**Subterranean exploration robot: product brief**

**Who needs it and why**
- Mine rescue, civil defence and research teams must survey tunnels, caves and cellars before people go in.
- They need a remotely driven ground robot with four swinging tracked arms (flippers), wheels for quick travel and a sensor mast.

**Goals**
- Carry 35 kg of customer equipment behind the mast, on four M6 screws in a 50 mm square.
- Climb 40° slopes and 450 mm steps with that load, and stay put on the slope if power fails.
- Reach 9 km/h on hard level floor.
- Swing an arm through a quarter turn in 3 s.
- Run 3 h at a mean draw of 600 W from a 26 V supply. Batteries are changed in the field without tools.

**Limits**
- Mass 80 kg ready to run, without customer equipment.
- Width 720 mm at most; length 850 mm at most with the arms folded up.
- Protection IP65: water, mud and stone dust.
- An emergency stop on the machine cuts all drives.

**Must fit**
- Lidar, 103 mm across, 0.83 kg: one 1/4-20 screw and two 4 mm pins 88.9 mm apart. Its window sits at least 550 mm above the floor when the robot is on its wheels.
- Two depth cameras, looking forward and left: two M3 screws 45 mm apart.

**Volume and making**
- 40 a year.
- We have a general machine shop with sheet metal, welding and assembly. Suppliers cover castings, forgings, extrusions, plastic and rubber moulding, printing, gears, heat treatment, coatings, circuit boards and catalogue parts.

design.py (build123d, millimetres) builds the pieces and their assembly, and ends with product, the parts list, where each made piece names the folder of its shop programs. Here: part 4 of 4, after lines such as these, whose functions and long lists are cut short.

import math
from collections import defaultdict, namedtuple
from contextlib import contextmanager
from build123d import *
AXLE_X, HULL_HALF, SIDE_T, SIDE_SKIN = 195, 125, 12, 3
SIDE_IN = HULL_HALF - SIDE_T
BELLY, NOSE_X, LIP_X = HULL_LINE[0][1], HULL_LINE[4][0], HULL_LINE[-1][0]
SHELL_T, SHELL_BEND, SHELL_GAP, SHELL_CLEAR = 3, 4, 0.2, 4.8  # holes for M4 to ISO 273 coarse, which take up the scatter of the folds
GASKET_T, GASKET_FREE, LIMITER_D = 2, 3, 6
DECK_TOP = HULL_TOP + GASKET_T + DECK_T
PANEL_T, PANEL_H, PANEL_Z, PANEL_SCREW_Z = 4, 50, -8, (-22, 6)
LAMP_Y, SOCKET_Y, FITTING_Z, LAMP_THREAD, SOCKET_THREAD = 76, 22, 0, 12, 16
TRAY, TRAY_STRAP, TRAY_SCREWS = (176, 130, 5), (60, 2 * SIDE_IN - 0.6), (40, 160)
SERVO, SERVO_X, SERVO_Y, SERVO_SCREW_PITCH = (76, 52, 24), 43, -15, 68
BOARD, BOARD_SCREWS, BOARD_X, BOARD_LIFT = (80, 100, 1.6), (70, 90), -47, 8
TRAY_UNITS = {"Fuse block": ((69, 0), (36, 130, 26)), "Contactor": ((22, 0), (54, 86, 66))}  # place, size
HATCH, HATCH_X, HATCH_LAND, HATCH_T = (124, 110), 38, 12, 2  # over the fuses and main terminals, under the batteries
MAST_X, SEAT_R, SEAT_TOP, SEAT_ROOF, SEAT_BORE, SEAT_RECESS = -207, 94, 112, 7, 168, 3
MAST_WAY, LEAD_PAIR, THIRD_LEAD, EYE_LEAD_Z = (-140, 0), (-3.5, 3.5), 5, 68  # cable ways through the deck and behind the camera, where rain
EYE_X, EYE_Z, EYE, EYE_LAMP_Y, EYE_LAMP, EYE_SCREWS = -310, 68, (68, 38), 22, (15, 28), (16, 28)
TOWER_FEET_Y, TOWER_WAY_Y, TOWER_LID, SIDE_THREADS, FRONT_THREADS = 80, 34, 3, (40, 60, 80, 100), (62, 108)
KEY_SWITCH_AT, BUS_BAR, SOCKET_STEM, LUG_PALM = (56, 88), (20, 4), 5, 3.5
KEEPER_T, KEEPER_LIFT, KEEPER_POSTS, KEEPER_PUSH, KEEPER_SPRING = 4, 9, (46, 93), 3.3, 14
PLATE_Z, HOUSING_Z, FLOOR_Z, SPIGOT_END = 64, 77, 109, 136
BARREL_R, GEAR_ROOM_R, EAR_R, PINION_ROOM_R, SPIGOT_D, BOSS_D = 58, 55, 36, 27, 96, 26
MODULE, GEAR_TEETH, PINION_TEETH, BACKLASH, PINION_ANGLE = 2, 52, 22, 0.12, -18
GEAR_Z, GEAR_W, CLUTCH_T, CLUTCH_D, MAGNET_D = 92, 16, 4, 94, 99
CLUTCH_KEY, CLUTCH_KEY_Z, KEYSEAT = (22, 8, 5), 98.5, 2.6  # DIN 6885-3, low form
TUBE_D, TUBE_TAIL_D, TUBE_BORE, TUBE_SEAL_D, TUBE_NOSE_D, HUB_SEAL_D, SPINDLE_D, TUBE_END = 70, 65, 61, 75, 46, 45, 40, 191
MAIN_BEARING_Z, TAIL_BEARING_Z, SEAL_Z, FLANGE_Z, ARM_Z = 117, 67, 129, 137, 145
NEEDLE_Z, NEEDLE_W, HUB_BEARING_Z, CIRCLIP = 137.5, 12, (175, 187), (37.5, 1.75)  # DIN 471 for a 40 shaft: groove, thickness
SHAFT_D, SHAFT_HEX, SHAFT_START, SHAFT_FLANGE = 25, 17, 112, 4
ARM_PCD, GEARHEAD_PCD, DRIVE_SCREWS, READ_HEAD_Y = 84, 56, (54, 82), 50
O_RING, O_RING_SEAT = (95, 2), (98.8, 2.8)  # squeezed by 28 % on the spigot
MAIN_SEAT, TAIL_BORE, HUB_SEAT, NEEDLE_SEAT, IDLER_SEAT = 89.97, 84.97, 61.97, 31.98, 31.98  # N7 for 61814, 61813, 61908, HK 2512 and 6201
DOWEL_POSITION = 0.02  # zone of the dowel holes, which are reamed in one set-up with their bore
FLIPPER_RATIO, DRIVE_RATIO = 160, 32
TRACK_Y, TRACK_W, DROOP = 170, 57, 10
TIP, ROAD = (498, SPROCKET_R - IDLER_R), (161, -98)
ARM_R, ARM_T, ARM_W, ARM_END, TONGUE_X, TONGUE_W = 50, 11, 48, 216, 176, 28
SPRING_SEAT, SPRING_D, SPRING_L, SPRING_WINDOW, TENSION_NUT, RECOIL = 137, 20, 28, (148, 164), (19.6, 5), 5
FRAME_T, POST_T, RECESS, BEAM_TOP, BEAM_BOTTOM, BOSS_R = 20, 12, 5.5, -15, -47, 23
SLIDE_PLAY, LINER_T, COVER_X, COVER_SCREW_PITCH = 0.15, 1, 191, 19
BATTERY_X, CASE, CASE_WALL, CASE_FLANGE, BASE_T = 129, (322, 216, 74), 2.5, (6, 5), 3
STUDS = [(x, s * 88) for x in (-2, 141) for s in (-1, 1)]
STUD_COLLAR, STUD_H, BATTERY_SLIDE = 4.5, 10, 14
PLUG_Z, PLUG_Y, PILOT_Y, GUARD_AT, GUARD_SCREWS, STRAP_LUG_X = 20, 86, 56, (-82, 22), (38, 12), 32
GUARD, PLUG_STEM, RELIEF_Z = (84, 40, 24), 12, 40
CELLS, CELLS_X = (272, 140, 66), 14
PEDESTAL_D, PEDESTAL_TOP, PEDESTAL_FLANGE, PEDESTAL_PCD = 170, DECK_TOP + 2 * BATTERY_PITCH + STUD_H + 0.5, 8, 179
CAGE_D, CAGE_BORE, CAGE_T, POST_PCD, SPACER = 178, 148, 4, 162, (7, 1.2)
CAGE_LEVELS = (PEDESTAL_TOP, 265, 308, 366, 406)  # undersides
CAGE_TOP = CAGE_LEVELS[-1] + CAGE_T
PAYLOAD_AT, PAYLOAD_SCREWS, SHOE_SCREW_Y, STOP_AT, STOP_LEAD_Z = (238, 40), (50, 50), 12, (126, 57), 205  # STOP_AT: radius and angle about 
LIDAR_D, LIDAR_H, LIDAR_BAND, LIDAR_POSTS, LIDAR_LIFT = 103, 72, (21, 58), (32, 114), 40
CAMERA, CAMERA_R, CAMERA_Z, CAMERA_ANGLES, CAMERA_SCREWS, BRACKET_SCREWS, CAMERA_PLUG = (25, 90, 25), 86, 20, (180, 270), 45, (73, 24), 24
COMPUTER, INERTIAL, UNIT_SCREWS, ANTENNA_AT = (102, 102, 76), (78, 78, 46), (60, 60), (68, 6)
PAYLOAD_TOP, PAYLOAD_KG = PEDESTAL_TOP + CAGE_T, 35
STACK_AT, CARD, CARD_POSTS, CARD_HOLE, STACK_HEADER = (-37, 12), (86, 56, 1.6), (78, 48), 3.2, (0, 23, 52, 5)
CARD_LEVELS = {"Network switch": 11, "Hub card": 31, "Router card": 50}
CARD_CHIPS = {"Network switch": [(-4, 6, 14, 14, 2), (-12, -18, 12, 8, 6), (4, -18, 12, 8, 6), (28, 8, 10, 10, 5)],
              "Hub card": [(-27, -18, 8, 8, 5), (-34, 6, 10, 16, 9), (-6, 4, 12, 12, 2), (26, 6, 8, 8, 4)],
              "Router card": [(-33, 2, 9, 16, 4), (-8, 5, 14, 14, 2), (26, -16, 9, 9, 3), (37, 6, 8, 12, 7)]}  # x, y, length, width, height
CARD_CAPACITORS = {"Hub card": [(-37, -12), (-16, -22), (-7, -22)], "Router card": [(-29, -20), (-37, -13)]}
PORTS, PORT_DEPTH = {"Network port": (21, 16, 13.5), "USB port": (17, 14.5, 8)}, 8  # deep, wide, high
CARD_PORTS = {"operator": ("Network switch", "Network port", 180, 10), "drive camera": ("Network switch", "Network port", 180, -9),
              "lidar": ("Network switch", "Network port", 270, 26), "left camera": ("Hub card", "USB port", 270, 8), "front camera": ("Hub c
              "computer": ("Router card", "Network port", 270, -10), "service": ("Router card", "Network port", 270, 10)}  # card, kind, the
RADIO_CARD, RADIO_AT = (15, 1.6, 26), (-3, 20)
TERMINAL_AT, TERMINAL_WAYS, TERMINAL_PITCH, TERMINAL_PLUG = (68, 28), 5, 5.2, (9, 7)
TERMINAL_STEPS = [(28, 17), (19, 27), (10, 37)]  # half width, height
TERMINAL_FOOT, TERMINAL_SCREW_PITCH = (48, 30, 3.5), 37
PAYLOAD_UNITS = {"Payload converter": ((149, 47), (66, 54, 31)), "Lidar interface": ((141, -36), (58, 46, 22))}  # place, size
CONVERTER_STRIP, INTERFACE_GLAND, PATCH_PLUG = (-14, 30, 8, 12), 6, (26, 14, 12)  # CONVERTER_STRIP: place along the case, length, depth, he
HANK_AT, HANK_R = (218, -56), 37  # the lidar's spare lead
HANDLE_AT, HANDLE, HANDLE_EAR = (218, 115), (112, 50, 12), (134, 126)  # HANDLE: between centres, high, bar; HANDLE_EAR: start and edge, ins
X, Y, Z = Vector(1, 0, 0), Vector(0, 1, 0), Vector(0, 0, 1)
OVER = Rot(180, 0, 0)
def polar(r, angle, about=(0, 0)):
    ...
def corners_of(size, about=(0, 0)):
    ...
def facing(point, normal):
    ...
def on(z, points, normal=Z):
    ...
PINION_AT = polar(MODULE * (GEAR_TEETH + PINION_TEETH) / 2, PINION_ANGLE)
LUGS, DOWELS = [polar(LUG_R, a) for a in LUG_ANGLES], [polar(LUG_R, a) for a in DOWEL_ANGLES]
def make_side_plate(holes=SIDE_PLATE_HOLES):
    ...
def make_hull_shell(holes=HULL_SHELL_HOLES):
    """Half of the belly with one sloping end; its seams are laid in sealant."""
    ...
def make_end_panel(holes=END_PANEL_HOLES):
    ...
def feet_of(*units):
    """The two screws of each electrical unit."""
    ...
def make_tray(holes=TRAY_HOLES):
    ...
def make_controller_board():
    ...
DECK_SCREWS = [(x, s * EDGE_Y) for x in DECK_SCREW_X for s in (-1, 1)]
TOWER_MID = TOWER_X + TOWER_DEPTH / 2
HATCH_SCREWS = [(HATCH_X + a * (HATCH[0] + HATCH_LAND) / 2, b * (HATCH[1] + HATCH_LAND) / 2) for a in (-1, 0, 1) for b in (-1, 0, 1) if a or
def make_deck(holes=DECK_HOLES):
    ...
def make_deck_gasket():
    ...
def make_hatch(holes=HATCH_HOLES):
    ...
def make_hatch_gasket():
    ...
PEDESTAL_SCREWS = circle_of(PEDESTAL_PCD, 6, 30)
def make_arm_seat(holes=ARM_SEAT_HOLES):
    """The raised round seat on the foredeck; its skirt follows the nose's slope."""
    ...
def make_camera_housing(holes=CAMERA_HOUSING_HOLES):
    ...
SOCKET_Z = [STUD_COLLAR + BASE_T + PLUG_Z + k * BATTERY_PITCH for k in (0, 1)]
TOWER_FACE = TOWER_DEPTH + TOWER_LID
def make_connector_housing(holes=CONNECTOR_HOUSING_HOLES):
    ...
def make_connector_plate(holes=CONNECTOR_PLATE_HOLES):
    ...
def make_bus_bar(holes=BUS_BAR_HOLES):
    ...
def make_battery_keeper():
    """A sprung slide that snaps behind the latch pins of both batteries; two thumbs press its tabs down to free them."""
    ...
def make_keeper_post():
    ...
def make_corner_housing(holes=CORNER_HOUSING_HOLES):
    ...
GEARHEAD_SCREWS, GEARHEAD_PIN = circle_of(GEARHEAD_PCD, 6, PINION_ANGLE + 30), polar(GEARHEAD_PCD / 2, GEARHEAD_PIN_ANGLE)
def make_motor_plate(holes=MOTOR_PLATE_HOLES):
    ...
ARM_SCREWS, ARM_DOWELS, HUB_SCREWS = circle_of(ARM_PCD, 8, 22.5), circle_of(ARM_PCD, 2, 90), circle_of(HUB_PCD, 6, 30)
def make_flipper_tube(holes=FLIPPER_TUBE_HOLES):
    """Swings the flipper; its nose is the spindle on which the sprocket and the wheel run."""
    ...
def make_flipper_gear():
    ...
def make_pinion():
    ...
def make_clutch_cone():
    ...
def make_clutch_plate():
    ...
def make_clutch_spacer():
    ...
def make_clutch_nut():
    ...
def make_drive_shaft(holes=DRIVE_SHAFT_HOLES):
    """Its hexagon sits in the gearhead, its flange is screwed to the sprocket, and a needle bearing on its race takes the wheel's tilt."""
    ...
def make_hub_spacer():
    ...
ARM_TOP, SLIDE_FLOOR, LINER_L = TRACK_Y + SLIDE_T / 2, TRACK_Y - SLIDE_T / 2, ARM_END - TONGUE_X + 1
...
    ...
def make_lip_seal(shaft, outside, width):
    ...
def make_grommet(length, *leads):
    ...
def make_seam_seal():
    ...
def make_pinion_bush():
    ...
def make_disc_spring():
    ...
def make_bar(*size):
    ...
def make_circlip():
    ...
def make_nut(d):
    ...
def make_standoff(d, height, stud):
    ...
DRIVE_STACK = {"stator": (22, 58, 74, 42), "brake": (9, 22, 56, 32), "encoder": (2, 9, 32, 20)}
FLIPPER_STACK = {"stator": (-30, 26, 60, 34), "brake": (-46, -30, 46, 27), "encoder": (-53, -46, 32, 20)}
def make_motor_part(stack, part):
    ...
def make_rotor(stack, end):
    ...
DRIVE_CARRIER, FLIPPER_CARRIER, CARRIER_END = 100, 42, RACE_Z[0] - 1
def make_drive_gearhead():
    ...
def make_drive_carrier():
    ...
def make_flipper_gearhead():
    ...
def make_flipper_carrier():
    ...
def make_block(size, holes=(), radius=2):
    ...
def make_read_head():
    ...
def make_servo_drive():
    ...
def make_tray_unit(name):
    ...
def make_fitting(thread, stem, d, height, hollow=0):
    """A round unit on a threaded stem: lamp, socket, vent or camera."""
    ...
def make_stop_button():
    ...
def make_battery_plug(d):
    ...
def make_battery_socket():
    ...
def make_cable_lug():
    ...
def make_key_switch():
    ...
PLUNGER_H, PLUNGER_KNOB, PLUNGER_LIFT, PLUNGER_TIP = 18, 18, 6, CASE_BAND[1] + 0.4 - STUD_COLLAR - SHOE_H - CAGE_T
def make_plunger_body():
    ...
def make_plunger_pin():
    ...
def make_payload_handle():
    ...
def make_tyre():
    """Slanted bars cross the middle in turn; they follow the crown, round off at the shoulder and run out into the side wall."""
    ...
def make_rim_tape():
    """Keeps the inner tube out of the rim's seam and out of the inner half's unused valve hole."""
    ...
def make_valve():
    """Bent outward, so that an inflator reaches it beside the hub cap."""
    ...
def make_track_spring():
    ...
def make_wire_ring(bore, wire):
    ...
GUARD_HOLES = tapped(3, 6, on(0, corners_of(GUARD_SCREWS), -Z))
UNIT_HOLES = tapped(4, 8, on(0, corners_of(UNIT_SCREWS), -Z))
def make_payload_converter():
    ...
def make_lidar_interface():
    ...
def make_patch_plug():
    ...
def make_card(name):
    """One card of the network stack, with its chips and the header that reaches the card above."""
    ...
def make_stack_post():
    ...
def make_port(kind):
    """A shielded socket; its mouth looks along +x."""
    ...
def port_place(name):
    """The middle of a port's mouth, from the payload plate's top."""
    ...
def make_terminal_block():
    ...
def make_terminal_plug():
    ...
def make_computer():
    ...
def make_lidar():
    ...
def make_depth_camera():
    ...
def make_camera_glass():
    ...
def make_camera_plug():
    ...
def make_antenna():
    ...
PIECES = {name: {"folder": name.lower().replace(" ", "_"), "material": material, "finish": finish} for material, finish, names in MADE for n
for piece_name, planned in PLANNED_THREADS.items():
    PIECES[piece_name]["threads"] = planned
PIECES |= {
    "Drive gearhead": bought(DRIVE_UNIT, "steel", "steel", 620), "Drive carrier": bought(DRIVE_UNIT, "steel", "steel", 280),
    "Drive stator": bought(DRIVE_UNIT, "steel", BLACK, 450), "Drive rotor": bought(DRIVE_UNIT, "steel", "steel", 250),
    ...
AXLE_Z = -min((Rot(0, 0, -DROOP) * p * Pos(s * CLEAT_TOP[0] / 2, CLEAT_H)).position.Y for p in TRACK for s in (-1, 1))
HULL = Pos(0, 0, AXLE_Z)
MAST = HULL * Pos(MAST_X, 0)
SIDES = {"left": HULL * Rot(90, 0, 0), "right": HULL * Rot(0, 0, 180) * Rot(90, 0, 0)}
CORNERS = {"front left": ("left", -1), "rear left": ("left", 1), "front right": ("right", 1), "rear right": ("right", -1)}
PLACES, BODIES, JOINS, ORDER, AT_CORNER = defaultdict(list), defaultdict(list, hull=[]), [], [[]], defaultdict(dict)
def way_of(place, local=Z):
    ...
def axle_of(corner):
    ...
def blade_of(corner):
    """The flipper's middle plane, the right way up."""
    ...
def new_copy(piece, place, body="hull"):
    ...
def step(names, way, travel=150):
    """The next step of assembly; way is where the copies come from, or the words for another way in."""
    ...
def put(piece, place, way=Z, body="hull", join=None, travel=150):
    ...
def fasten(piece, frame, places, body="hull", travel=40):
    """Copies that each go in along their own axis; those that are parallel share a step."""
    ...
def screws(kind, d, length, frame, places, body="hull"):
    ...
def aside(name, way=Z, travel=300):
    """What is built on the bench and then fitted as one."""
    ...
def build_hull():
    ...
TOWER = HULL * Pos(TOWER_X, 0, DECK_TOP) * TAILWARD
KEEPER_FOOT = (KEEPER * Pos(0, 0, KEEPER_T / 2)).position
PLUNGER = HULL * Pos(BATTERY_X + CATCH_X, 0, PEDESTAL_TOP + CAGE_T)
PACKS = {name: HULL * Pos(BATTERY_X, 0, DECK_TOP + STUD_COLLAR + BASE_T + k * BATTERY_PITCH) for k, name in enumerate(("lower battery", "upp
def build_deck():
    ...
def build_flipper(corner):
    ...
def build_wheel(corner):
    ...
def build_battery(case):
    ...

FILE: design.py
def build_payload():
    plate = HULL * Pos(0, 0, PEDESTAL_TOP)
    put("Payload plate", plate)
    step([new_copy("Payload shoe", plate * Pos(BATTERY_X + x, y, -SHOE_H)) for x, y in STUDS], -Z)
    screws("Countersunk", 3, 8, plate, on(CAGE_T, SHOE_FIXINGS))
    top = plate * Pos(0, 0, CAGE_T)
    cards = {card: top * Pos(*STACK_AT, level) for card, level in CARD_LEVELS.items()}
    boards = {card: new_copy(card, place) for card, place in cards.items()}
    soldered = {new_copy(kind, top * port_place(name)): card for name, (card, kind, *_) in CARD_PORTS.items()}
    soldered |= {new_copy("Card capacitor", cards[card] * Pos(*at, CARD[2])): card for card, spots in CARD_CAPACITORS.items() for at in spots}
    soldered[new_copy("Radio card", cards["Router card"] * Pos(*RADIO_AT, CARD[2]))] = "Router card"
    JOINS.extend([part, boards[card], "solder"] for part, card in soldered.items())
    step([*boards.values(), *[new_copy("Stack post", top * Pos(*foot)) for foot in STACK_FEET], *soldered], Z)
    screws("Button", 3, 8, plate, on(0, STACK_FEET, -Z))
    terminal = top * Pos(*TERMINAL_AT)
    step([new_copy("Terminal block", terminal), new_copy("Terminal plug", terminal * Pos(0, 0, TERMINAL_STEPS[-1][1]))], Z)
    screws("Button", 4, 8, top, on(TERMINAL_FOOT[2], TERMINAL_SCREWS))
    (converter, _), (interface, (length, _, height)) = PAYLOAD_UNITS.values()
    put("Payload converter", top * Pos(*converter))
    step([new_copy("Lidar interface", top * Pos(*interface)), new_copy("Patch plug", top * Pos(*interface) * Pos(-length / 2, 0, height / 2))], Z)
    screws("Button", 4, 10, plate, on(0, feet_of(*PAYLOAD_UNITS.values()), -Z))
    for side in (-1, 1):
        put("Payload handle", top * Pos(HANDLE_AT[0], side * HANDLE_AT[1]))
    screws("Button", 6, 10, plate, on(0, HANDLE_FEET, -Z))


def build_mast():
    pedestal = put("Pedestal", MAST * Pos(0, 0, SEAT_TOP))
    screws("Cap", 4, 16, MAST, on(SEAT_TOP + PEDESTAL_FLANGE, PEDESTAL_SCREWS))
    put("Lead grommet", MAST * Pos(0, 0, SEAT_TOP) * STOP_WAY * Pos(0, 0, 8), way_of(STOP_WAY), join=(pedestal, "press"), travel=25)
    put("Foot plate", MAST * Pos(0, 0, PEDESTAL_TOP))
    fasten("Stop button", MAST, on(PEDESTAL_TOP + CAGE_T, [polar(*STOP_AT)]))
    fasten("Tie rod", MAST, on(CAGE_TOP + 5, POSTS))
    for spacer, below, level, piece in zip(SPACERS, CAGE_LEVELS, CAGE_LEVELS[1:], ("Cage floor", "Cage ring", "Cage ring", "Cage roof")):
        fasten(spacer, MAST, on(below + CAGE_T, POSTS), travel=200)
        tier = MAST * Pos(0, 0, level)
        if piece == "Cage ring":
            put(piece, tier)
            continue
        with aside(piece.lower()):
            put(piece, tier)
            if piece == "Cage floor":
                put("Computer", tier * Pos(0, 0, CAGE_T))
                screws("Button", 4, 10, tier, on(0, corners_of(UNIT_SCREWS), -Z))
            else:
                put("Inertial unit", tier * OVER, -Z)
                screws("Button", 4, 10, tier, on(CAGE_T, corners_of(UNIT_SCREWS)))
    roof = MAST * Pos(0, 0, CAGE_TOP)
    fasten("Lock nut", roof, on(0, POSTS))
    for angle, side in zip(CAMERA_ANGLES, (-1, 1)):
        bracket = roof * Rot(0, 0, angle)
        with aside(f"camera at {angle}"):
            put("Camera bracket", bracket)
            camera = bracket * Pos(CAMERA_R, 0, CAMERA_Z)
            plug = camera * facing((10, side * CAMERA[1] / 2, 0), Y * side)
            step([new_copy("Depth camera", camera), new_copy("Camera glass", camera), new_copy("Camera plug", plug)], way_of(bracket, X))
            screws("Button", 3, 8, bracket, CAMERA_FIXINGS)
        screws("Button", 4, 10, bracket, on(BRACKET_T, BRACKET_FEET))
    fasten("Lidar post", roof, on(0, corners_of(LIDAR_POSTS)))
    with aside("lidar"):
        top = roof * Pos(0, 0, LIDAR_LIFT)
        riser = put("Lidar plate", top)
        JOINS.extend([pin, riser, "press"] for pin in fasten("Lidar pin", top, on(0, LIDAR_PINS)))
        step([new_copy("Lidar", top * Pos(0, 0, CAGE_T)), new_copy("Lidar window", top * Pos(0, 0, CAGE_T + LIDAR_BAND[0]))], Z)
        put("Lidar screw", top * OVER, -Z)
    screws("Button", 4, 10, top, on(CAGE_T, corners_of(LIDAR_POSTS)))
    fasten("Antenna", roof, on(0, [ANTENNA_AT]))


def build_robot():
    # Screws, fittings, clutch nuts and wheel bolts go in with a sealing thread locker, which is not drawn
    build_hull()
    with aside("deck"):
        build_deck()
    screws("Countersunk", 4, 12, HULL, on(DECK_TOP, DECK_SCREWS))
    put("Hatch gasket", HULL * Pos(0, 0, DECK_TOP))  # the deck's leads are fastened through the hatch
    fasten("Limiter", HULL, on(DECK_TOP, HATCH_SCREWS))
    put("Hatch", HULL * Pos(0, 0, DECK_TOP + GASKET_T))
    screws("Countersunk", 3, 8, HULL, on(DECK_TOP + GASKET_T + HATCH_T, HATCH_SCREWS))
    build_mast()
    for corner in CORNERS:
        build_flipper(corner)
        build_wheel(corner)
    drop_and_slide = {"path": [X * BATTERY_SLIDE, Z * (STUD_H - STUD_COLLAR + 1), X * 450]}
    for name, case in PACKS.items():  # last but for the payload, and dead until the key is turned
        with aside(name, drop_and_slide | {"aside": {"Battery keeper-1": Z * -KEEPER_PUSH}}):
            build_battery(case)
    with aside("payload plate", drop_and_slide):
        build_payload()
    step([new_copy("Plunger body", PLUNGER), new_copy("Plunger pin", PLUNGER, "plunger")], Z)


def copies(piece, shape):
    return [place * shape for place in PLACES[piece]]


# ---------------------------------------------------------------- harness
def lead(d, colour, frame, corners, bend=3.3):
    """A cable along straight runs, with a bend of so many diameters at each corner."""
    points = [(frame * Pos(*p)).position for p in corners]
    ways = [(b - a).normalized() for a, b in zip(points, points[1:])]
    through = [(points[0], ways[0])]
    for corner, before, after in zip(points[1:], ways, ways[1:]):
        reach = bend * d * math.tan(math.radians(before.get_angle(after)) / 2)
        through += [(corner - before * reach, before), (corner + after * reach, after)]
    return {"d": d, "finish": f"{colour} plastic", "through": [["hull", p, way] for p, way in through + [(points[-1], ways[-1])]]}


def into_port(name, straight):
    """A lead's last run, into a port of the network stack; from the payload plate's top."""
    return [tuple((port_place(name) * Pos(way, 0)).position) for way in (straight, -PORT_DEPTH)]


def from_plate(points, origin_x=0):
    """Points given from the payload plate's top, for a lead that is laid out from the hull's middle or from the mast's."""
    return [(x - origin_x, y, z + PAYLOAD_TOP) for x, y, z in points]


def corner_leads(corner):
    """Motor, brake and encoder leads of one corner, up and over to the plugs of its servo drive"""
    side, end = CORNERS[corner]
    axle, plugs, row = end * AXLE_X, SERVO_Y + SERVO[1] / 2 + 4, SIDE_IN - 14
    leads = []

    def to_drive(d, start, column):
        _, height, z = start[-1]
        leads.append(lead(d, "black", SIDES[side], start + [(end * column, height, z), (end * column, height, row), (end * column, plugs, row)]))

    for (z0, z1, _, plug), d, column in zip(DRIVE_STACK.values(), (8, 3, 3), (70, 50, 44)):
        z = (z0 + z1) / 2
        rise = [(axle - end * 50, plug, z), (axle - end * 80, 32, z)] if plug < 32 else []
        to_drive(d, [(axle - end * 7, plug, z), *rise], column)
    stagger = 4 * (side == "right")  # the flipper motors reach across the hull, so their leads pass those of the other side
    for (z0, z1, _, plug), d, column, lane in zip(FLIPPER_STACK.values(), (4, 3, 3), (60, 38, 30), (-13, -45, -49.5)):
        x, z, height = axle + PINION_AT[0], (z0 + z1) / 2, 48 + 0.8 * stagger
        rise = [(x, 26, z), (x - 34, height, lane)] if end > 0 else [(x, 26, z), (x + 8, height, lane)]
        to_drive(d, [(x, PINION_AT[1] + plug + 4, z), *rise], column - stagger)
    to_drive(3, [(axle, READ_HEAD_Y, HOUSING_Z), (axle, READ_HEAD_Y, 48), (end * 160, 55.5, 48), (end * 130, 55.5, 56)], 21)
    return leads


BOARD_PLUGS = {"supply": (32, -20), "coil": (33, -3), "mast stop": (33, 12), "rear left lamp": (21, -22), "rear right lamp": (21, -14), "bus": (21, -3),
               "tail stop": (21, 18), "front left lamp": (-33, -20), "front right lamp": (-33, -12), "link": (-33, 20)}  # on the controller board; one lead each


def hull_leads():
    """Power, bus, lamp and stop leads inside the hull and the connector housing"""
    floor = BELLY + TRAY[2]
    ((fuse_x, _), (fuse_l, _, fuse_h)), ((relay_x, _), (relay_l, _, relay_h)) = TRAY_UNITS.values()
    fuse, relay = floor + fuse_h, floor + relay_h
    inner, stem = SIDE_IN - SERVO[2], NOSE_X + SHELL_T + PANEL_T - 8

    def plug(name, height):
        x, y = BOARD_PLUGS[name]
        return [(BOARD_X + x, y, height), (BOARD_X + x, y, floor + BOARD_LIFT + BOARD[2])]

    def from_panel(end, y, lane):
        aside_of_housing = [(end * 297, y, FITTING_Z), (end * 297, lane, FITTING_Z)] if y != lane else [(end * 292, y, FITTING_Z)]
        return [(end * stem, y, FITTING_Z), *aside_of_housing, (end * 284, lane, 24), (end * 240, lane, 52), (end * 200, lane, 52), (end * 170, lane, 56)]

    def between_drives(start, end, way):
        """From one servo drive's face to the next one's."""
        return [(start[0], start[1] * inner, way[0][2]), *way, (end[0], end[1] * inner, way[-1][2])]

    runs = []
    for s, colour, side in ((-1, "red", "left"), (1, "black", "right")):
        y, front = s * TOWER_WAY_Y, fuse_x - fuse_l / 2
        runs += [(14, colour, [(TOWER_MID, y, DECK_TOP + sum(SOCKET_Z) / 2 - 40), (TOWER_MID, y, 10), (fuse_x, y, 10), (fuse_x, y, fuse)]),
                 (4, "red", [(fuse_x - 12, s * 11, fuse), (fuse_x - 12, s * 11, 17), (relay_x, s * 11, 17), (relay_x, s * 11, relay)]),
                 (3, "purple", between_drives((-12, s), (12, s), [(-12, s * 76, 4), (12, s * 76, 4)]))]
        for k, pole in enumerate(("red", "black")):
            x, lane = fuse_x - 9 + 17 * k, s * (45 - 8 * k)
            runs += [(6.5, pole, [(x, s * 45, fuse), (x, s * 45, -12), (x, s * inner, -12)]),
                     (6.5, pole, [(front, lane, -46), (25, lane, -46), (-16 - 14 * k, lane + s * 17, -26), (-16 - 14 * k, s * inner, -26)])]
        runs += [(2, "white", [*from_panel(end, s * LAMP_Y, s * 31), (end * 120, s * 14, 56), (end * 100, s * 14, 56), *plug(f"{name} {side} lamp", 56)])
                 for end, name in ((-1, "front"), (1, "rear"))]
    runs += [(3, "purple", [(-56, -inner, -14), (-56, -50, -14), *plug("bus", -14)]),
             (3, "purple", between_drives((46, -1), (46, 1), [(46, -70, 4), (46, -52, 23), (46, 52, 23), (46, 70, 4)])),
             (3, "red", [(fuse_x, -20, fuse), (fuse_x, -20, 10), *plug("supply", 10)]),
             (2, "black", [(relay_x - relay_l / 2, BOARD_PLUGS["coil"][1], -30), *plug("coil", -30)]),
             (3, "yellow", [*from_panel(1, SOCKET_Y, SOCKET_Y), *plug("tail stop", 56)]),
             *[(4, pole, [*from_panel(1, y, y), (fuse_x + 10, y, 56), (fuse_x + 10, y, fuse)]) for pole, y in zip(("red", "black"), (core - SOCKET_Y for core in LEAD_PAIR))],
             (3, "blue", [*from_panel(-1, SOCKET_Y, SOCKET_Y), *plug("link", 56)]),
             *[(2, "white", [(x, s * y, EYE_LEAD_Z) for x, y in ((EYE_X + 4, EYE_LAMP_Y), (-268, EYE_LAMP_Y), (-268, 2.8), (EYE_X + 8, 2.8))]) for s in (-1, 1)]]
    (near, far), level, (block_x, block_y) = LEAD_PAIR, PAYLOAD_TOP + 11, TERMINAL_AT
    button, well, third = polar(*STOP_AT, (MAST_X, 0)), polar(14, STOP_AT[1], (MAST_X, 0)), (MAST_WAY[0] + THIRD_LEAD, 0)

    def riser(y, start):
        return [(MAST_WAY[0], y, start), (MAST_WAY[0], y, 84), (MAST_X + 20, y, 84), (MAST_X + 20, y, level)]

    runs += [(4, "orange", [(fuse_x, far, fuse), (fuse_x, far, 28), (-100, 10, 26), *riser(far, 26), (-150, far, level), (-100, 56, level), (-50, 78, level), (block_x, 78, level),
                            (block_x, block_y + TERMINAL_STEPS[0][0], level)]),
             (4, "blue", [*from_panel(-1, -SOCKET_Y, -SOCKET_Y)[:4], *riser(near, 42), (-120, near, level), *from_plate(into_port("operator", 12))]),
             (3, "black", [(EYE_X + 8, 0, EYE_LEAD_Z), (MAST_X + 10, 0, EYE_LEAD_Z), (MAST_X + 10, 0, level + 6), (-130, 0, level + 6), *from_plate(into_port("drive camera", 12))]),
             (2, "yellow", [(*button, PEDESTAL_TOP - 4), (*button, STOP_LEAD_Z), (*well, STOP_LEAD_Z), (*well, 96), (*third, 96), (*third, 40), *plug("mast stop", 40)])]
    pilots = [[(PILOT_Y, z, TOWER_FACE - SOCKET_STEM), (PILOT_Y, z, 10), (PILOT_Y, KEY_SWITCH_AT[1] + s * SOCKET_THREAD / 2, 10)] for s, z in zip((-1, 1), SOCKET_Z)]
    return [lead(d, colour, HULL, corners) for d, colour, corners in runs] + [lead(2, "grey", TOWER, corners) for corners in pilots]


def battery_leads(case):
    """Flat braids from the cells through the guard to the plugs, the lead of the cell taps and thermistor, and the pilot lead"""
    x, cells, face = GUARD_AT[0], -CELLS[1] / 2, CASE_WALL + GUARD[2] - CASE[1] / 2
    front, stem = x - GUARD[0] / 2, PLUG_STEM - CASE[0] / 2
    runs = [(2.5, "red", [(x - 26, cells, PLUG_Z), (x - 26, face, PLUG_Z)]), (2.5, "black", [(x + 26, cells, PLUG_Z), (x + 26, face, PLUG_Z)]),
            (2.5, "red", [(front, -PLUG_Y, PLUG_Z), (stem, -PLUG_Y, PLUG_Z)]),
            (2.5, "black", [(front, -96, 36), (front - 10, -96, 36), (front - 10, PLUG_Y, PLUG_Z), (stem, PLUG_Y, PLUG_Z)]),
            (5, "white", [(x, cells, 34), (x, face, 34)]),
            (2, "grey", [(front, -98, 8), (stem + 8, -98, 8), (stem + 8, PILOT_Y, PLUG_Z), (stem, PILOT_Y, PLUG_Z)])]
    return [lead(d, colour, case, corners) for d, colour, corners in runs]


def mast_leads():
    eye = CAGE_TOP + CAMERA_Z
    (box_x, box_y), (box_l, _, box_h) = PAYLOAD_UNITS["Lidar interface"]
    gland = box_x + box_l / 2 + INTERFACE_GLAND

    def down(*points):
        return from_plate(points, MAST_X)

    # Three loose turns, which lie together at the plate's edge and fan out toward its middle.
    hank = [(*polar(HANK_R - k % 4, 270 + 60 * k, HANK_AT), 3.5 + k * (1.35 + 0.6 * math.cos(math.radians(60 * k - 220)))) for k in range(19)]
    runs = [
        (5, "black", [(45 + CAMERA_PLUG, -96, eye), (88, -96, eye), (100, -86, 330), *down((-84, -74, 44), *into_port("left camera", 26))]),
        (5, "black", [(-96, 45 + CAMERA_PLUG, eye), (-96, 86, eye), (-50, 98, eye - 4), (60, 84, eye - 8), (100, 0, eye - 8), (88, -74, eye - 14), (108, -84, 330),
                      *down((-80, -79, 36), *into_port("front camera", 30))]),
        (6, "black", [(*polar(LIDAR_D / 2, -30), eye + 34), (*polar(76, -30), eye + 34), (96, -66, eye - 10), (118, -78, 350),
                      *down((-80, -82, 52), (-30, -76, 3.5), (120, -70, 3.5), *hank, (HANK_AT[0] + 22, HANK_AT[1] - 12, 14), (HANK_AT[0] + 8, box_y, box_h / 2), (gland, box_y, box_h / 2))]),
        (4, "black", [(20, -39, 388), (20, -60, 388), (66, -92, 372), (84, -70, 340), (84, -20, 330), (51, -20, 330)]),
        (5, "blue", [(0, 51, 285), (0, 103, 285), (0, 104, 134), (-62, 86, 92), (-124, 56, 56), (-144, SOCKET_Y, FITTING_Z), (-107, SOCKET_Y, FITTING_Z)]),
        (5, "yellow", [(-26, 39, 388), (-26, 84, 388), (-44, 96, 356), (-36, 90, 326), (-36, 51, 326)]),
        (5, "blue", [(51, -40, 274), (86, -40, 274), *down((-108, -52, 10), (-80, -72, 24), (-60, -62, 52), *into_port("computer", 22))]),
        (2.5, "black", [(*ANTENNA_AT, CAGE_LEVELS[-1]), (*ANTENNA_AT, 390), (INERTIAL[0] / 2, ANTENNA_AT[1], 390)])]
    return [lead(d, colour, MAST, corners) for d, colour, corners in runs]


def payload_leads():
    """From the terminal block's plug to the converter and the stack, from the converter to the computer and the lidar, and the lidar's Ethernet lead."""
    ((case_x, case_y), (_, case_w, _)), ((box_x, box_y), (box_l, box_w, box_h)) = PAYLOAD_UNITS.values()
    strip_x, strip_y, strip_z = case_x + CONVERTER_STRIP[0], case_y - case_w / 2 - CONVERTER_STRIP[2], CONVERTER_STRIP[3] / 2
    inlet_x, inlet_y, *_, inlet_h = CARD_CHIPS["Router card"][-1]
    inlet = (STACK_AT[0] + inlet_x, STACK_AT[1] + inlet_y)

    def from_plug(way, height):
        x, y = TERMINAL_AT[0] + (way - TERMINAL_WAYS // 2) * TERMINAL_PITCH, TERMINAL_AT[1]
        return [(x, y, TERMINAL_STEPS[-1][1] + TERMINAL_PLUG[1] - 1.5), (x, y, height)]

    def to_strip(way):
        return [(strip_x + way, strip_y - 14, strip_z), (strip_x + way, strip_y, strip_z)]

    runs = [*[(2, colour, [*from_plug(k, 54 + 2 * k), (40, 26 - 8 * k, 72 - 9 * k), (inlet[0], inlet[1] + side, 72), (inlet[0], inlet[1] + side, CARD_LEVELS["Router card"] + CARD[2] + inlet_h)])
              for k, (colour, side) in enumerate((("red", 3), ("orange", -3)))],
            (2.5, "orange", [*from_plug(2, 56), (84, 14, 52), *to_strip(-11)]),
            (2.5, "orange", [*from_plug(3, 60), (94, 18, 50), *to_strip(-5)]),
            (2, "orange", [*from_plug(4, 54), (112, 30, 62), (130, 22, 58), (116, 4, 26), *to_strip(1)]),
            (3, "red", [(strip_x + 10, strip_y, strip_z), (strip_x + 10, box_y + box_w / 2, strip_z)]),
            (3, "red", [(case_x + 10, case_y + case_w / 2, 6), (case_x + 10, 90, 6), (-50, 88, 6), (-96, 60, 22), (-107, 20, 43), (MAST_X + COMPUTER[0] / 2, 20, 43)]),
            (5, "blue", [*into_port("lidar", 22)[::-1], (40, -46, 7), (70, box_y, box_h / 2), (box_x - box_l / 2 - PATCH_PLUG[0], box_y, box_h / 2)])]
    return [lead(d, colour, HULL, from_plate(corners)) for d, colour, corners in runs]


def corner_joints(corner):
    flipper, blade, axle = f"{corner} flipper", blade_of(corner), axle_of(corner)
    raising = Y if corner.startswith("front") else -Y

    def hinge(part, carrier, place, axis=-Y):
        return {"name": f"{corner} {part}", "type": "hinge", "on": carrier, "moves": f"{corner} {part}", "at": place.position, "axis": axis}

    # From straight down to 30 degrees past upright. Past upright, the controller keeps the two flippers of a side apart
    return [hinge("flipper", "hull", axle * Pos(0, 0, MAIN_BEARING_Z), raising) | {"range": [DROOP - 90, DROOP + 120]},
            hinge("pinion", "hull", axle * Pos(*PINION_AT, PLATE_Z), raising), hinge("flipper rotor", "hull", axle * Pos(*PINION_AT, -20), raising),
            hinge("wheel", flipper, axle * Pos(0, 0, HUB_BEARING_Z[0])), hinge("drive rotor", "hull", axle * Pos(0, 0, 40)),
            hinge("frame", flipper, blade * Pos((TONGUE_X + ARM_END) / 2, 0), way_of(blade, X)) | {"type": "slide", "range": [-RECOIL, 0]},
            hinge("tip idler", f"{corner} frame", blade * Pos(*TIP)), hinge("road wheel", f"{corner} frame", blade * Pos(*ROAD))]


def corner_stops(corner):
    """The spring holds the frame out against the track; a blow drives it back to the arm's shoulders."""
    own = AT_CORNER[corner]
    return [{"joint": f"{corner} frame", "at": 0, "between": [own["tip idler"], own["track"]]},
            {"joint": f"{corner} frame", "at": -RECOIL, "between": [own["frame"], own["arm"]]}]


def track_spring(corner):
    start, end = ((blade_of(corner) * Pos(x, 0)).position for x in (SPRING_SEAT, SPRING_SEAT + SPRING_L))
    return {"copy": AT_CORNER[corner]["spring"], "from": [f"{corner} flipper", start], "to": [f"{corner} frame", end]}


def corner_couples(corner):
    own = AT_CORNER[corner]
    return [{"follows": f"{corner} pinion", "drive": f"{corner} flipper", "ratio": -GEAR_TEETH / PINION_TEETH, "between": [own["pinion"], own["gear"]]},
            {"follows": f"{corner} flipper rotor", "drive": f"{corner} pinion", "ratio": FLIPPER_RATIO, "between": [own["lift"]["rotor"], own["lift"]["carrier"]], "unit": True},
            {"follows": f"{corner} drive rotor", "drive": f"{corner} wheel", "ratio": DRIVE_RATIO, "between": [own["drive"]["rotor"], own["drive"]["carrier"]], "unit": True},
            *[{"follows": f"{corner} {idler}", "drive": f"{corner} wheel", "between": [own[idler], own["sprocket"]], "belt": own["track"]} for idler in ("tip idler", "road wheel")]]


def corner_drives(corner):
    lift, drive = AT_CORNER[corner]["lift"], AT_CORNER[corner]["drive"]
    return [{"joint": f"{corner} flipper", "by": [lift["stator"], lift["rotor"]], "rated": 145, "peak": 200, "speed": 39, "brake": True},  # the gearhead's 64 N m x 52 / 22 x 0.97
            {"joint": f"{corner} wheel", "by": [drive["stator"], drive["rotor"]], "rated": 24, "peak": 50, "speed": 1075, "brake": True, "with": f"{corner} flipper"}]  # 0.83 N m x 32 x 0.91


def dowelled(datums, z, *spots):
    """A piece's drawing: it seats on the first datum, is centred by the second, and has its dowel holes in a close zone."""
    return {"general": "ISO 2768-mK", "datums": datums, "features": [{"at": (x, y, z), "position": DOWEL_POSITION} for x, y in spots]}


def posture(front, rear, left, right):
    return ({f"{corner} flipper": front if corner.startswith("front") else rear for corner in CORNERS}
            | {f"{corner} wheel": left if side == "left" else right for corner, (side, _) in CORNERS.items()})


if __name__ == "__main__":
    build_robot()
    assembly = Compound(children=[
        *copies("Side plate", make_side_plate()),  # Side plate
        *copies("Corner housing", make_corner_housing()),  # Corner housing
        *copies("Flipper tube", make_flipper_tube()),  # Flipper tube
        *copies("Clutch spacer", make_clutch_spacer()),  # Clutch spacer
        *copies("Clutch cone", make_clutch_cone()),  # Clutch cone
        *copies("Clutch plate", make_clutch_plate()),  # Clutch plate
        *copies("Flipper gear", make_flipper_gear()),  # Flipper gear
        *copies("Clutch nut", make_clutch_nut()),  # Clutch nut
        *copies("Motor plate", make_motor_plate()),  # Motor plate
        *copies("Pinion", make_pinion()),  # Pinion
        *copies("Drive shaft", make_drive_shaft()),  # Drive shaft
        *copies("Hub spacer", make_hub_spacer()),  # Hub spacer
        *copies("Hull shell", make_hull_shell()),  # Hull shell

        *copies("Tray", make_tray()),  # Tray
        *copies("Controller board", make_controller_board()),  # Controller board
        *copies("End panel", make_end_panel()),  # End panel
        *copies("Deck gasket", make_deck_gasket()),  # Deck gasket
        *copies("Deck", make_deck()),  # Deck
        *copies("Hatch gasket", make_hatch_gasket()),  # Hatch gasket
        *copies("Hatch", make_hatch()),  # Hatch
        *copies("Arm seat", make_arm_seat()),  # Arm seat
        *copies("Connector housing", make_connector_housing()),  # Connector housing
        *copies("Connector plate", make_connector_plate()),  # Connector plate
        *copies("Bus bar", make_bus_bar()),  # Bus bar
        *copies("Keeper post", make_keeper_post()),  # Keeper post
        *copies("Camera housing", make_camera_housing()),  # Camera housing
        *copies("Battery stud", make_battery_stud()),  # Battery stud
        *copies("Pedestal", make_pedestal()),  # Pedestal
        *copies("Foot plate", make_foot_plate()),  # Foot plate
        *copies("Payload plate", make_payload_plate()),  # Payload plate
        *copies("Payload shoe", make_payload_shoe()),  # Payload shoe
        *copies("Foot spacer", make_spacer("Foot spacer")),  # Foot spacer
        *copies("Cage floor", make_cage_floor()),  # Cage floor
        *copies("Lower spacer", make_spacer("Lower spacer")),  # Lower spacer
        *copies("Cage ring", make_cage_ring()),  # Cage ring
        *copies("Middle spacer", make_spacer("Middle spacer")),  # Middle spacer
        *copies("Upper spacer", make_spacer("Upper spacer")),  # Upper spacer
        *copies("Cage roof", make_cage_roof()),  # Cage roof
        *copies("Camera bracket", make_camera_bracket()),  # Camera bracket
        *copies("Lidar plate", make_lidar_plate()),  # Lidar plate
        *copies("Battery case", make_battery_case()),  # Battery case
        *copies("Cell pad", make_cell_pad()),  # Cell pad
        *copies("Battery base", make_battery_base()),  # Battery base
        *copies("Strap lug", make_strap_lug()),  # Strap lug
        *copies("Latch pin", make_latch_pin()),  # Latch pin
        *copies("Battery catch", make_battery_catch()),  # Battery catch
        *copies("Battery keeper", make_battery_keeper()),  # Battery keeper
        *copies("Flipper arm", make_flipper_arm()),  # Flipper arm
        *copies("Sprocket", make_sprocket()),  # Sprocket
        *copies("Flipper frame", make_flipper_frame()),  # Flipper frame
        *copies("Lower rail", make_lower_rail()),  # Lower rail
        *copies("Upper rail", make_upper_rail()),  # Upper rail
        *copies("Rail saddle", make_rail_saddle()),  # Rail saddle
        *copies("Idler hub", make_idler_hub()),  # Idler hub
        *copies("Idler axle", make_idler_axle()),  # Idler axle
        *copies("Idler disc", make_idler_disc()),  # Idler disc
        *copies("Idler tyre", make_idler_tyre()),  # Idler tyre
        *copies("Slide cover", make_slide_cover()),  # Slide cover
        *copies("Tension nut", make_tension_nut()),  # Tension nut
        *copies("Track", make_track()),  # Track
        *copies("Track pin", make_track_pin()),  # Track pin
        *copies("Lock pin", make_lock_pin()),  # Lock pin
        *copies("Stub axle", make_stub_axle()),  # Stub axle
        *copies("Rim half", make_rim_half()),  # Rim half
        *copies("Hub cap", make_hub_cap()),  # Hub cap
        *copies("Wheel bolt", make_wheel_bolt()),  # Wheel bolt
        *copies("O-ring", make_wire_ring(*O_RING)),  # O-ring
        *copies("Inner ring 61814", make_inner_ring("61814")),  # Inner ring 61814
        *copies("Outer ring 61814", make_outer_ring("61814")),  # Outer ring 61814
        *copies("Tube seal", make_lip_seal(TUBE_SEAL_D, 90, 7)),  # Tube seal
        *copies("Pinion bush", make_pinion_bush()),  # Pinion bush
        *copies("Clutch key", make_bar(*CLUTCH_KEY)),  # Clutch key
        *copies("Magnet ring", make_ring(CLUTCH_D + 0.1, MAGNET_D, CLUTCH_T)),  # Magnet ring
        *copies("Disc spring", make_disc_spring()),  # Disc spring
        *copies("Inner ring 61813", make_inner_ring("61813")),  # Inner ring 61813
        *copies("Outer ring 61813", make_outer_ring("61813")),  # Outer ring 61813
        *copies("Housing dowel", make_ring(0, 4, 16)),  # Housing dowel
        *copies("Flipper gearhead", make_flipper_gearhead()),  # Flipper gearhead
        *copies("Flipper stator", make_motor_part(FLIPPER_STACK, "stator")),  # Flipper stator
        *copies("Flipper brake", make_motor_part(FLIPPER_STACK, "brake")),  # Flipper brake
        *copies("Flipper encoder", make_motor_part(FLIPPER_STACK, "encoder")),  # Flipper encoder
        *copies("Flipper carrier", make_flipper_carrier()),  # Flipper carrier
        *copies("Flipper rotor", make_rotor(FLIPPER_STACK, FLIPPER_CARRIER)),  # Flipper rotor
        *copies("Read head", make_read_head()),  # Read head
        *copies("Drive gearhead", make_drive_gearhead()),  # Drive gearhead
        *copies("Drive stator", make_motor_part(DRIVE_STACK, "stator")),  # Drive stator
        *copies("Drive brake", make_motor_part(DRIVE_STACK, "brake")),  # Drive brake
        *copies("Drive encoder", make_motor_part(DRIVE_STACK, "encoder")),  # Drive encoder
        *copies("Drive carrier", make_drive_carrier()),  # Drive carrier
        *copies("Drive rotor", make_rotor(DRIVE_STACK, DRIVE_CARRIER)),  # Drive rotor
        *copies("Inner ring 61908", make_inner_ring("61908")),  # Inner ring 61908
        *copies("Outer ring 61908", make_outer_ring("61908")),  # Outer ring 61908
        *copies("Needle bearing", make_ring(SHAFT_D + 0.03, 32, NEEDLE_W)),  # Needle bearing
        *copies("Shaft seal", make_lip_seal(HUB_SEAL_D, 55, 6)),  # Shaft seal
        *copies("Sealing washer", make_ring(5.7, 9, 1)),  # Sealing washer
        *copies("Servo drive", make_servo_drive()),  # Servo drive
        *copies("Vent", make_fitting(8, 10, 17, 10, 6)),  # Vent
        *copies("Fuse block", make_tray_unit("Fuse block")),  # Fuse block
        *copies("Contactor", make_tray_unit("Contactor")),  # Contactor
        *copies("Board standoff", make_standoff(3, BOARD_LIFT, 4)),  # Board standoff
        *copies("Lamp", make_fitting(LAMP_THREAD, 8, 24, 5)),  # Lamp
        *copies("Panel socket", make_fitting(SOCKET_THREAD, 8, 30, 6, 20)),  # Panel socket
        *copies("Charge socket", make_fitting(SOCKET_THREAD, 8, 26, 14)),  # Charge socket
        *copies("Main switch", make_key_switch()),  # Main switch
        *copies("Stop button", make_stop_button()),  # Stop button
        *copies("Seam seal", make_seam_seal()),  # Seam seal
        *copies("Limiter", make_ring(4.3, LIMITER_D, GASKET_T)),  # Limiter
        *copies("Grommet", make_grommet(6, *[(4, 0, y) for y in LEAD_PAIR], (2, THIRD_LEAD, 0))),  # Grommet
        *copies("Long grommet", make_grommet(17, (14, 0, 0))),  # Long grommet
        *copies("Battery socket", make_battery_socket()),  # Battery socket
        *copies("Pilot socket", make_fitting(12, SOCKET_STEM, 17, 18, 12)),  # Pilot socket
        *copies("Cable lug", make_cable_lug()),  # Cable lug
        *copies("Lug nut", make_nut(6)),  # Lug nut
        *copies("Keeper screw", make_washer_screw(5, 18, 17)),  # Keeper screw
        *copies("Keeper spring", make_ring(6.4, 8, KEEPER_SPRING)),  # Keeper spring
        *copies("Plunger body", make_plunger_body()),  # Plunger body
        *copies("Plunger pin", make_plunger_pin()),  # Plunger pin
        *copies("Payload handle", make_payload_handle()),  # Payload handle
        *copies("Drive camera", make_fitting(12, 8, 20, 4, 12)),  # Drive camera
        *copies("Lead grommet", make_ring(2.4, 4.2, -20)),  # Lead grommet
        *copies("Camera lamp", make_block((*EYE_LAMP, 4.5), radius=5)),  # Camera lamp
        *copies("Lock nut", make_nut(4)),  # Lock nut
        *copies("Network switch", make_card("Network switch")),  # Network switch
        *copies("Hub card", make_card("Hub card")),  # Hub card
        *copies("Router card", make_card("Router card")),  # Router card
        *copies("Radio card", make_bar(*RADIO_CARD)),  # Radio card
        *copies("Stack post", make_stack_post()),  # Stack post
        *copies("Network port", make_port("Network port")),  # Network port
        *copies("USB port", make_port("USB port")),  # USB port
        *copies("Card capacitor", make_ring(0, 6.3, 7.7)),  # Card capacitor
        *copies("Terminal block", make_terminal_block()),  # Terminal block
        *copies("Terminal plug", make_terminal_plug()),  # Terminal plug
        *copies("Payload converter", make_payload_converter()),  # Payload converter
        *copies("Lidar interface", make_lidar_interface()),  # Lidar interface
        *copies("Patch plug", make_patch_plug()),  # Patch plug
        *copies("Tie rod", make_ring(0, 4, -190)),  # Tie rod
        *copies("Computer", make_computer()),  # Computer
        *copies("Inertial unit", make_block(INERTIAL, UNIT_HOLES, 4)),  # Inertial unit
        *copies("Depth camera", make_depth_camera()),  # Depth camera
        *copies("Camera glass", make_camera_glass()),  # Camera glass
        *copies("Camera plug", make_camera_plug()),  # Camera plug
        *copies("Lidar post", make_standoff(4, LIDAR_LIFT, 6)),  # Lidar post
        *copies("Lidar pin", make_ring(0, 4, 8)),  # Lidar pin
        *copies("Lidar", make_lidar()),  # Lidar
        *copies("Lidar window", make_ring(LIDAR_D - 10, LIDAR_D - 2, LIDAR_BAND[1] - LIDAR_BAND[0])),  # Lidar window
        *copies("Lidar screw", make_washer_screw(6.35, 10.7, 14)),  # Lidar screw
        *copies("Antenna", make_antenna()),  # Antenna
        *copies("Battery plug", make_battery_plug(20)),  # Battery plug
        *copies("Pilot plug", make_battery_plug(12)),  # Pilot plug
        *copies("Relief vent", make_fitting(20, CASE_FRONT_WALL, 26, 5, 16)),  # Relief vent
        *copies("Battery guard", make_block(GUARD, GUARD_HOLES)),  # Battery guard
        *copies("Cell block", make_block(CELLS, radius=9)),  # Cell block
        *copies("Dowel", make_ring(0, 6, 18)),  # Dowel
        *copies("Diamond pin", make_diamond_pin(6, 18)),  # Diamond pin
        *copies("Circlip", make_circlip()),  # Circlip
        *copies("Edge liner", make_bar(LINER_L, FRAME_T, LINER_T)),  # Edge liner
        *copies("Side liner", make_bar(LINER_L, TONGUE_W, LINER_T)),  # Side liner
        *copies("Track cord", make_track_cord()),  # Track cord
        *copies("Track spring", make_track_spring()),  # Track spring
        *copies("Inner ring 6201", make_inner_ring("6201")),  # Inner ring 6201
        *copies("Outer ring 6201", make_outer_ring("6201")),  # Outer ring 6201
        *copies("Axle screw", make_washer_screw(5, 10, 17)),  # Axle screw
        *copies("Lock ring", make_wire_ring(26.4, 1.6)),  # Lock ring
        *copies("Drive pin", make_ring(0, 6, 22)),  # Drive pin
        *copies("Tyre", make_tyre()),  # Tyre
        *copies("Rim tape", make_rim_tape()),  # Rim tape
        *copies("Valve", make_valve()),  # Valve
        *copies("Button screw M3x16", make_screw("Button", 3, 16)),  # Button screw M3x16
        *copies("Button screw M3x6", make_screw("Button", 3, 6)),  # Button screw M3x6
        *copies("Button screw M3x8", make_screw("Button", 3, 8)),  # Button screw M3x8
        *copies("Button screw M4x10", make_screw("Button", 4, 10)),  # Button screw M4x10
        *copies("Button screw M4x12", make_screw("Button", 4, 12)),  # Button screw M4x12
        *copies("Button screw M4x16", make_screw("Button", 4, 16)),  # Button screw M4x16
        *copies("Button screw M4x8", make_screw("Button", 4, 8)),  # Button screw M4x8
        *copies("Button screw M6x10", make_screw("Button", 6, 10)),  # Button screw M6x10
        *copies("Cap screw M4x12", make_screw("Cap", 4, 12)),  # Cap screw M4x12
        *copies("Cap screw M4x16", make_screw("Cap", 4, 16)),  # Cap screw M4x16
        *copies("Cap screw M5x16", make_screw("Cap", 5, 16)),  # Cap screw M5x16
        *copies("Cap screw M5x20", make_screw("Cap", 5, 20)),  # Cap screw M5x20
        *copies("Cap screw M6x90", make_screw("Cap", 6, 90)),  # Cap screw M6x90
        *copies("Cap screw M6x18", make_screw("Cap", 6, 18)),  # Cap screw M6x18
        *copies("Countersunk screw M3x6", make_screw("Countersunk", 3, 6)),  # Countersunk screw M3x6
        *copies("Countersunk screw M3x8", make_screw("Countersunk", 3, 8)),  # Countersunk screw M3x8
        *copies("Countersunk screw M4x12", make_screw("Countersunk", 4, 12)),  # Countersunk screw M4x12
        *copies("Countersunk screw M4x16", make_screw("Countersunk", 4, 16)),  # Countersunk screw M4x16
        *copies("Countersunk screw M4x20", make_screw("Countersunk", 4, 20)),  # Countersunk screw M4x20
        *copies("Countersunk screw M4x30", make_screw("Countersunk", 4, 30)),  # Countersunk screw M4x30
        *copies("Countersunk screw M5x16", make_screw("Countersunk", 5, 16)),  # Countersunk screw M5x16
        *copies("Countersunk screw M5x20", make_screw("Countersunk", 5, 20)),  # Countersunk screw M5x20
        *copies("Countersunk screw M6x16", make_screw("Countersunk", 6, 16)),  # Countersunk screw M6x16
    ])

    product = {
        "name": "Subterranean exploration robot",
        "yearly": 40,
        "pieces": PIECES,
        "bodies": BODIES,
        "joins": JOINS,
        "joints": [*[joint for corner in CORNERS for joint in corner_joints(corner)],
                   {"name": "keeper", "type": "slide", "on": "hull", "moves": "keeper", "at": KEEPER_FOOT + Z * KEEPER_POSTS[0], "axis": Z, "range": [-KEEPER_PUSH, 0]},
                   {"name": "plunger", "type": "slide", "on": "hull", "moves": "plunger", "at": PLUNGER.position, "axis": Z, "range": [0, PLUNGER_LIFT]}],
        "stops": [*[stop for corner in CORNERS for stop in corner_stops(corner)],
                  *[{"joint": "keeper", "at": at, "between": ["Battery keeper-1", "Keeper post-1"]} for at in (-KEEPER_PUSH, 0)],
                  {"joint": "plunger", "at": 0, "between": ["Plunger pin-1", "Plunger body-1"]}],
        "springs": [*[track_spring(corner) for corner in CORNERS],
                    {"copy": "Keeper spring-1", "from": ["hull", KEEPER_FOOT], "to": ["keeper", KEEPER_FOOT + Z * KEEPER_SPRING]}],
        "couples": [couple for corner in CORNERS for couple in corner_couples(corner)],
        "drives": [drive for corner in CORNERS for drive in corner_drives(corner)],
        "tools": [{"on": "Payload plate-1", "at": (*PAYLOAD_AT, AXLE_Z + PAYLOAD_TOP), "payload_kg": PAYLOAD_KG}],
        "carries": [{"on": ["Payload plate-1"], "newtons": 10 * PAYLOAD_KG}],
        # Battery rail: two 26 V 40 Ah blocks, each through its 150 A guard, 35 mm2 braids, plugs and sockets to the bus bars, and by 70 mm2
        #   (red and black) to the fuse block: 300 A, against 120 A at the drives' rating and 4 x (50 + 15) = 260 A at their peak.
        #   Each guard reads its cell taps and thermistor (white). The tail socket charges both through a 20 A fuse and a diode, by 4 mm2 (red, black).
        # The main switch closes both guards' pilot loops (grey); they precharge and switch on. With it off, plugs and all rails are dead.
        # Drive rail: 26 V, by 70 mm2 braids to the 300 A contactor and back, then one 70 A fuse and 10 mm2 (red, black) for each servo drive.
        # Each servo drive feeds its corner: drive motor 50 A peak (8 mm lead), flipper motor 15 A peak (4 mm), two 24 V brakes,
        #   two motor encoders and the flipper's read head (3 mm each). CAN (purple) runs from the controller from drive to drive; the last ends it.
        # Control rail: 26 V, 3 A fuse (thin red), to the controller board, which makes 5 V and switches the four lamps (white) and the contactor's coil.
        # The stop buttons on the mast and the tail (yellow) lie in series with that coil: either drops the drive rail, and all eight brakes close.
        #   The controller drops it too, on the operator's stop or when the link has been silent for 0.2 s.
        # Payload rail: 26 V, 7.5 A fuse (orange), to the terminal block and converter: 19 V 3 A for the computer, 12 V 5 A for network stack and lidar.
        # Data: the computer feeds the inertial unit, and reaches the controller by RS-232 through the right nose socket (blue).
        #   The network stack joins it to lidar, depth cameras, drive camera (which feeds its two lamps) and the operator's socket on the left.
        # Only the battery, charging and drive rails are single cores, and braids are drawn at their thickness; every other lead is one sheath with all its cores
        "cables": [*[cable for corner in CORNERS for cable in corner_leads(corner)], *hull_leads(), *[cable for case in PACKS.values() for cable in battery_leads(case)], *mast_leads(), *payload_leads()],
        "tolerances": {
            "Corner housing": dowelled([(0, BARREL_R - 1, HOUSING_Z), (0, MAIN_SEAT / 2, MAIN_BEARING_Z)], HOUSING_Z + 4, *DOWELS),
            "Motor plate": dowelled([(0, BARREL_R - 1, HOUSING_Z), (0, TAIL_BORE / 2, HOUSING_Z - 4)], HOUSING_Z - 4, *DOWELS,
                                    (PINION_AT[0] + GEARHEAD_PIN[0], PINION_AT[1] + GEARHEAD_PIN[1])),
            "Flipper tube": dowelled([(ARM_PCD / 2, 0, ARM_Z), (TUBE_NOSE_D / 2, 0, ARM_Z + 4)], ARM_Z - 4, *ARM_DOWELS),
            "Flipper arm": dowelled([(ARM_PCD / 2, 0, ARM_Z), (TUBE_NOSE_D / 2, 0, ARM_Z + 4)], ARM_Z + 4, *ARM_DOWELS)},
        "order": ORDER[0],
        "show": [{"light": True, "seconds": 0.5},
                 {"move": posture(0, 0, 360, 360), "seconds": 1},
                 {"move": posture(60, 0, 720, 720), "seconds": 1.9},
                 {"move": posture(0, 0, 1080, 1080), "seconds": 1.9},
                 {"move": posture(0, 40, 1440, 900), "seconds": 1.3},
                 {"move": posture(0, 0, 1800, 720), "seconds": 1.3}],
        "spec": {"grams": 80000, "volts": 26, "watts": 600, "run_hours": 3, "ip": 65, "size": [None, 642, None]},
    }
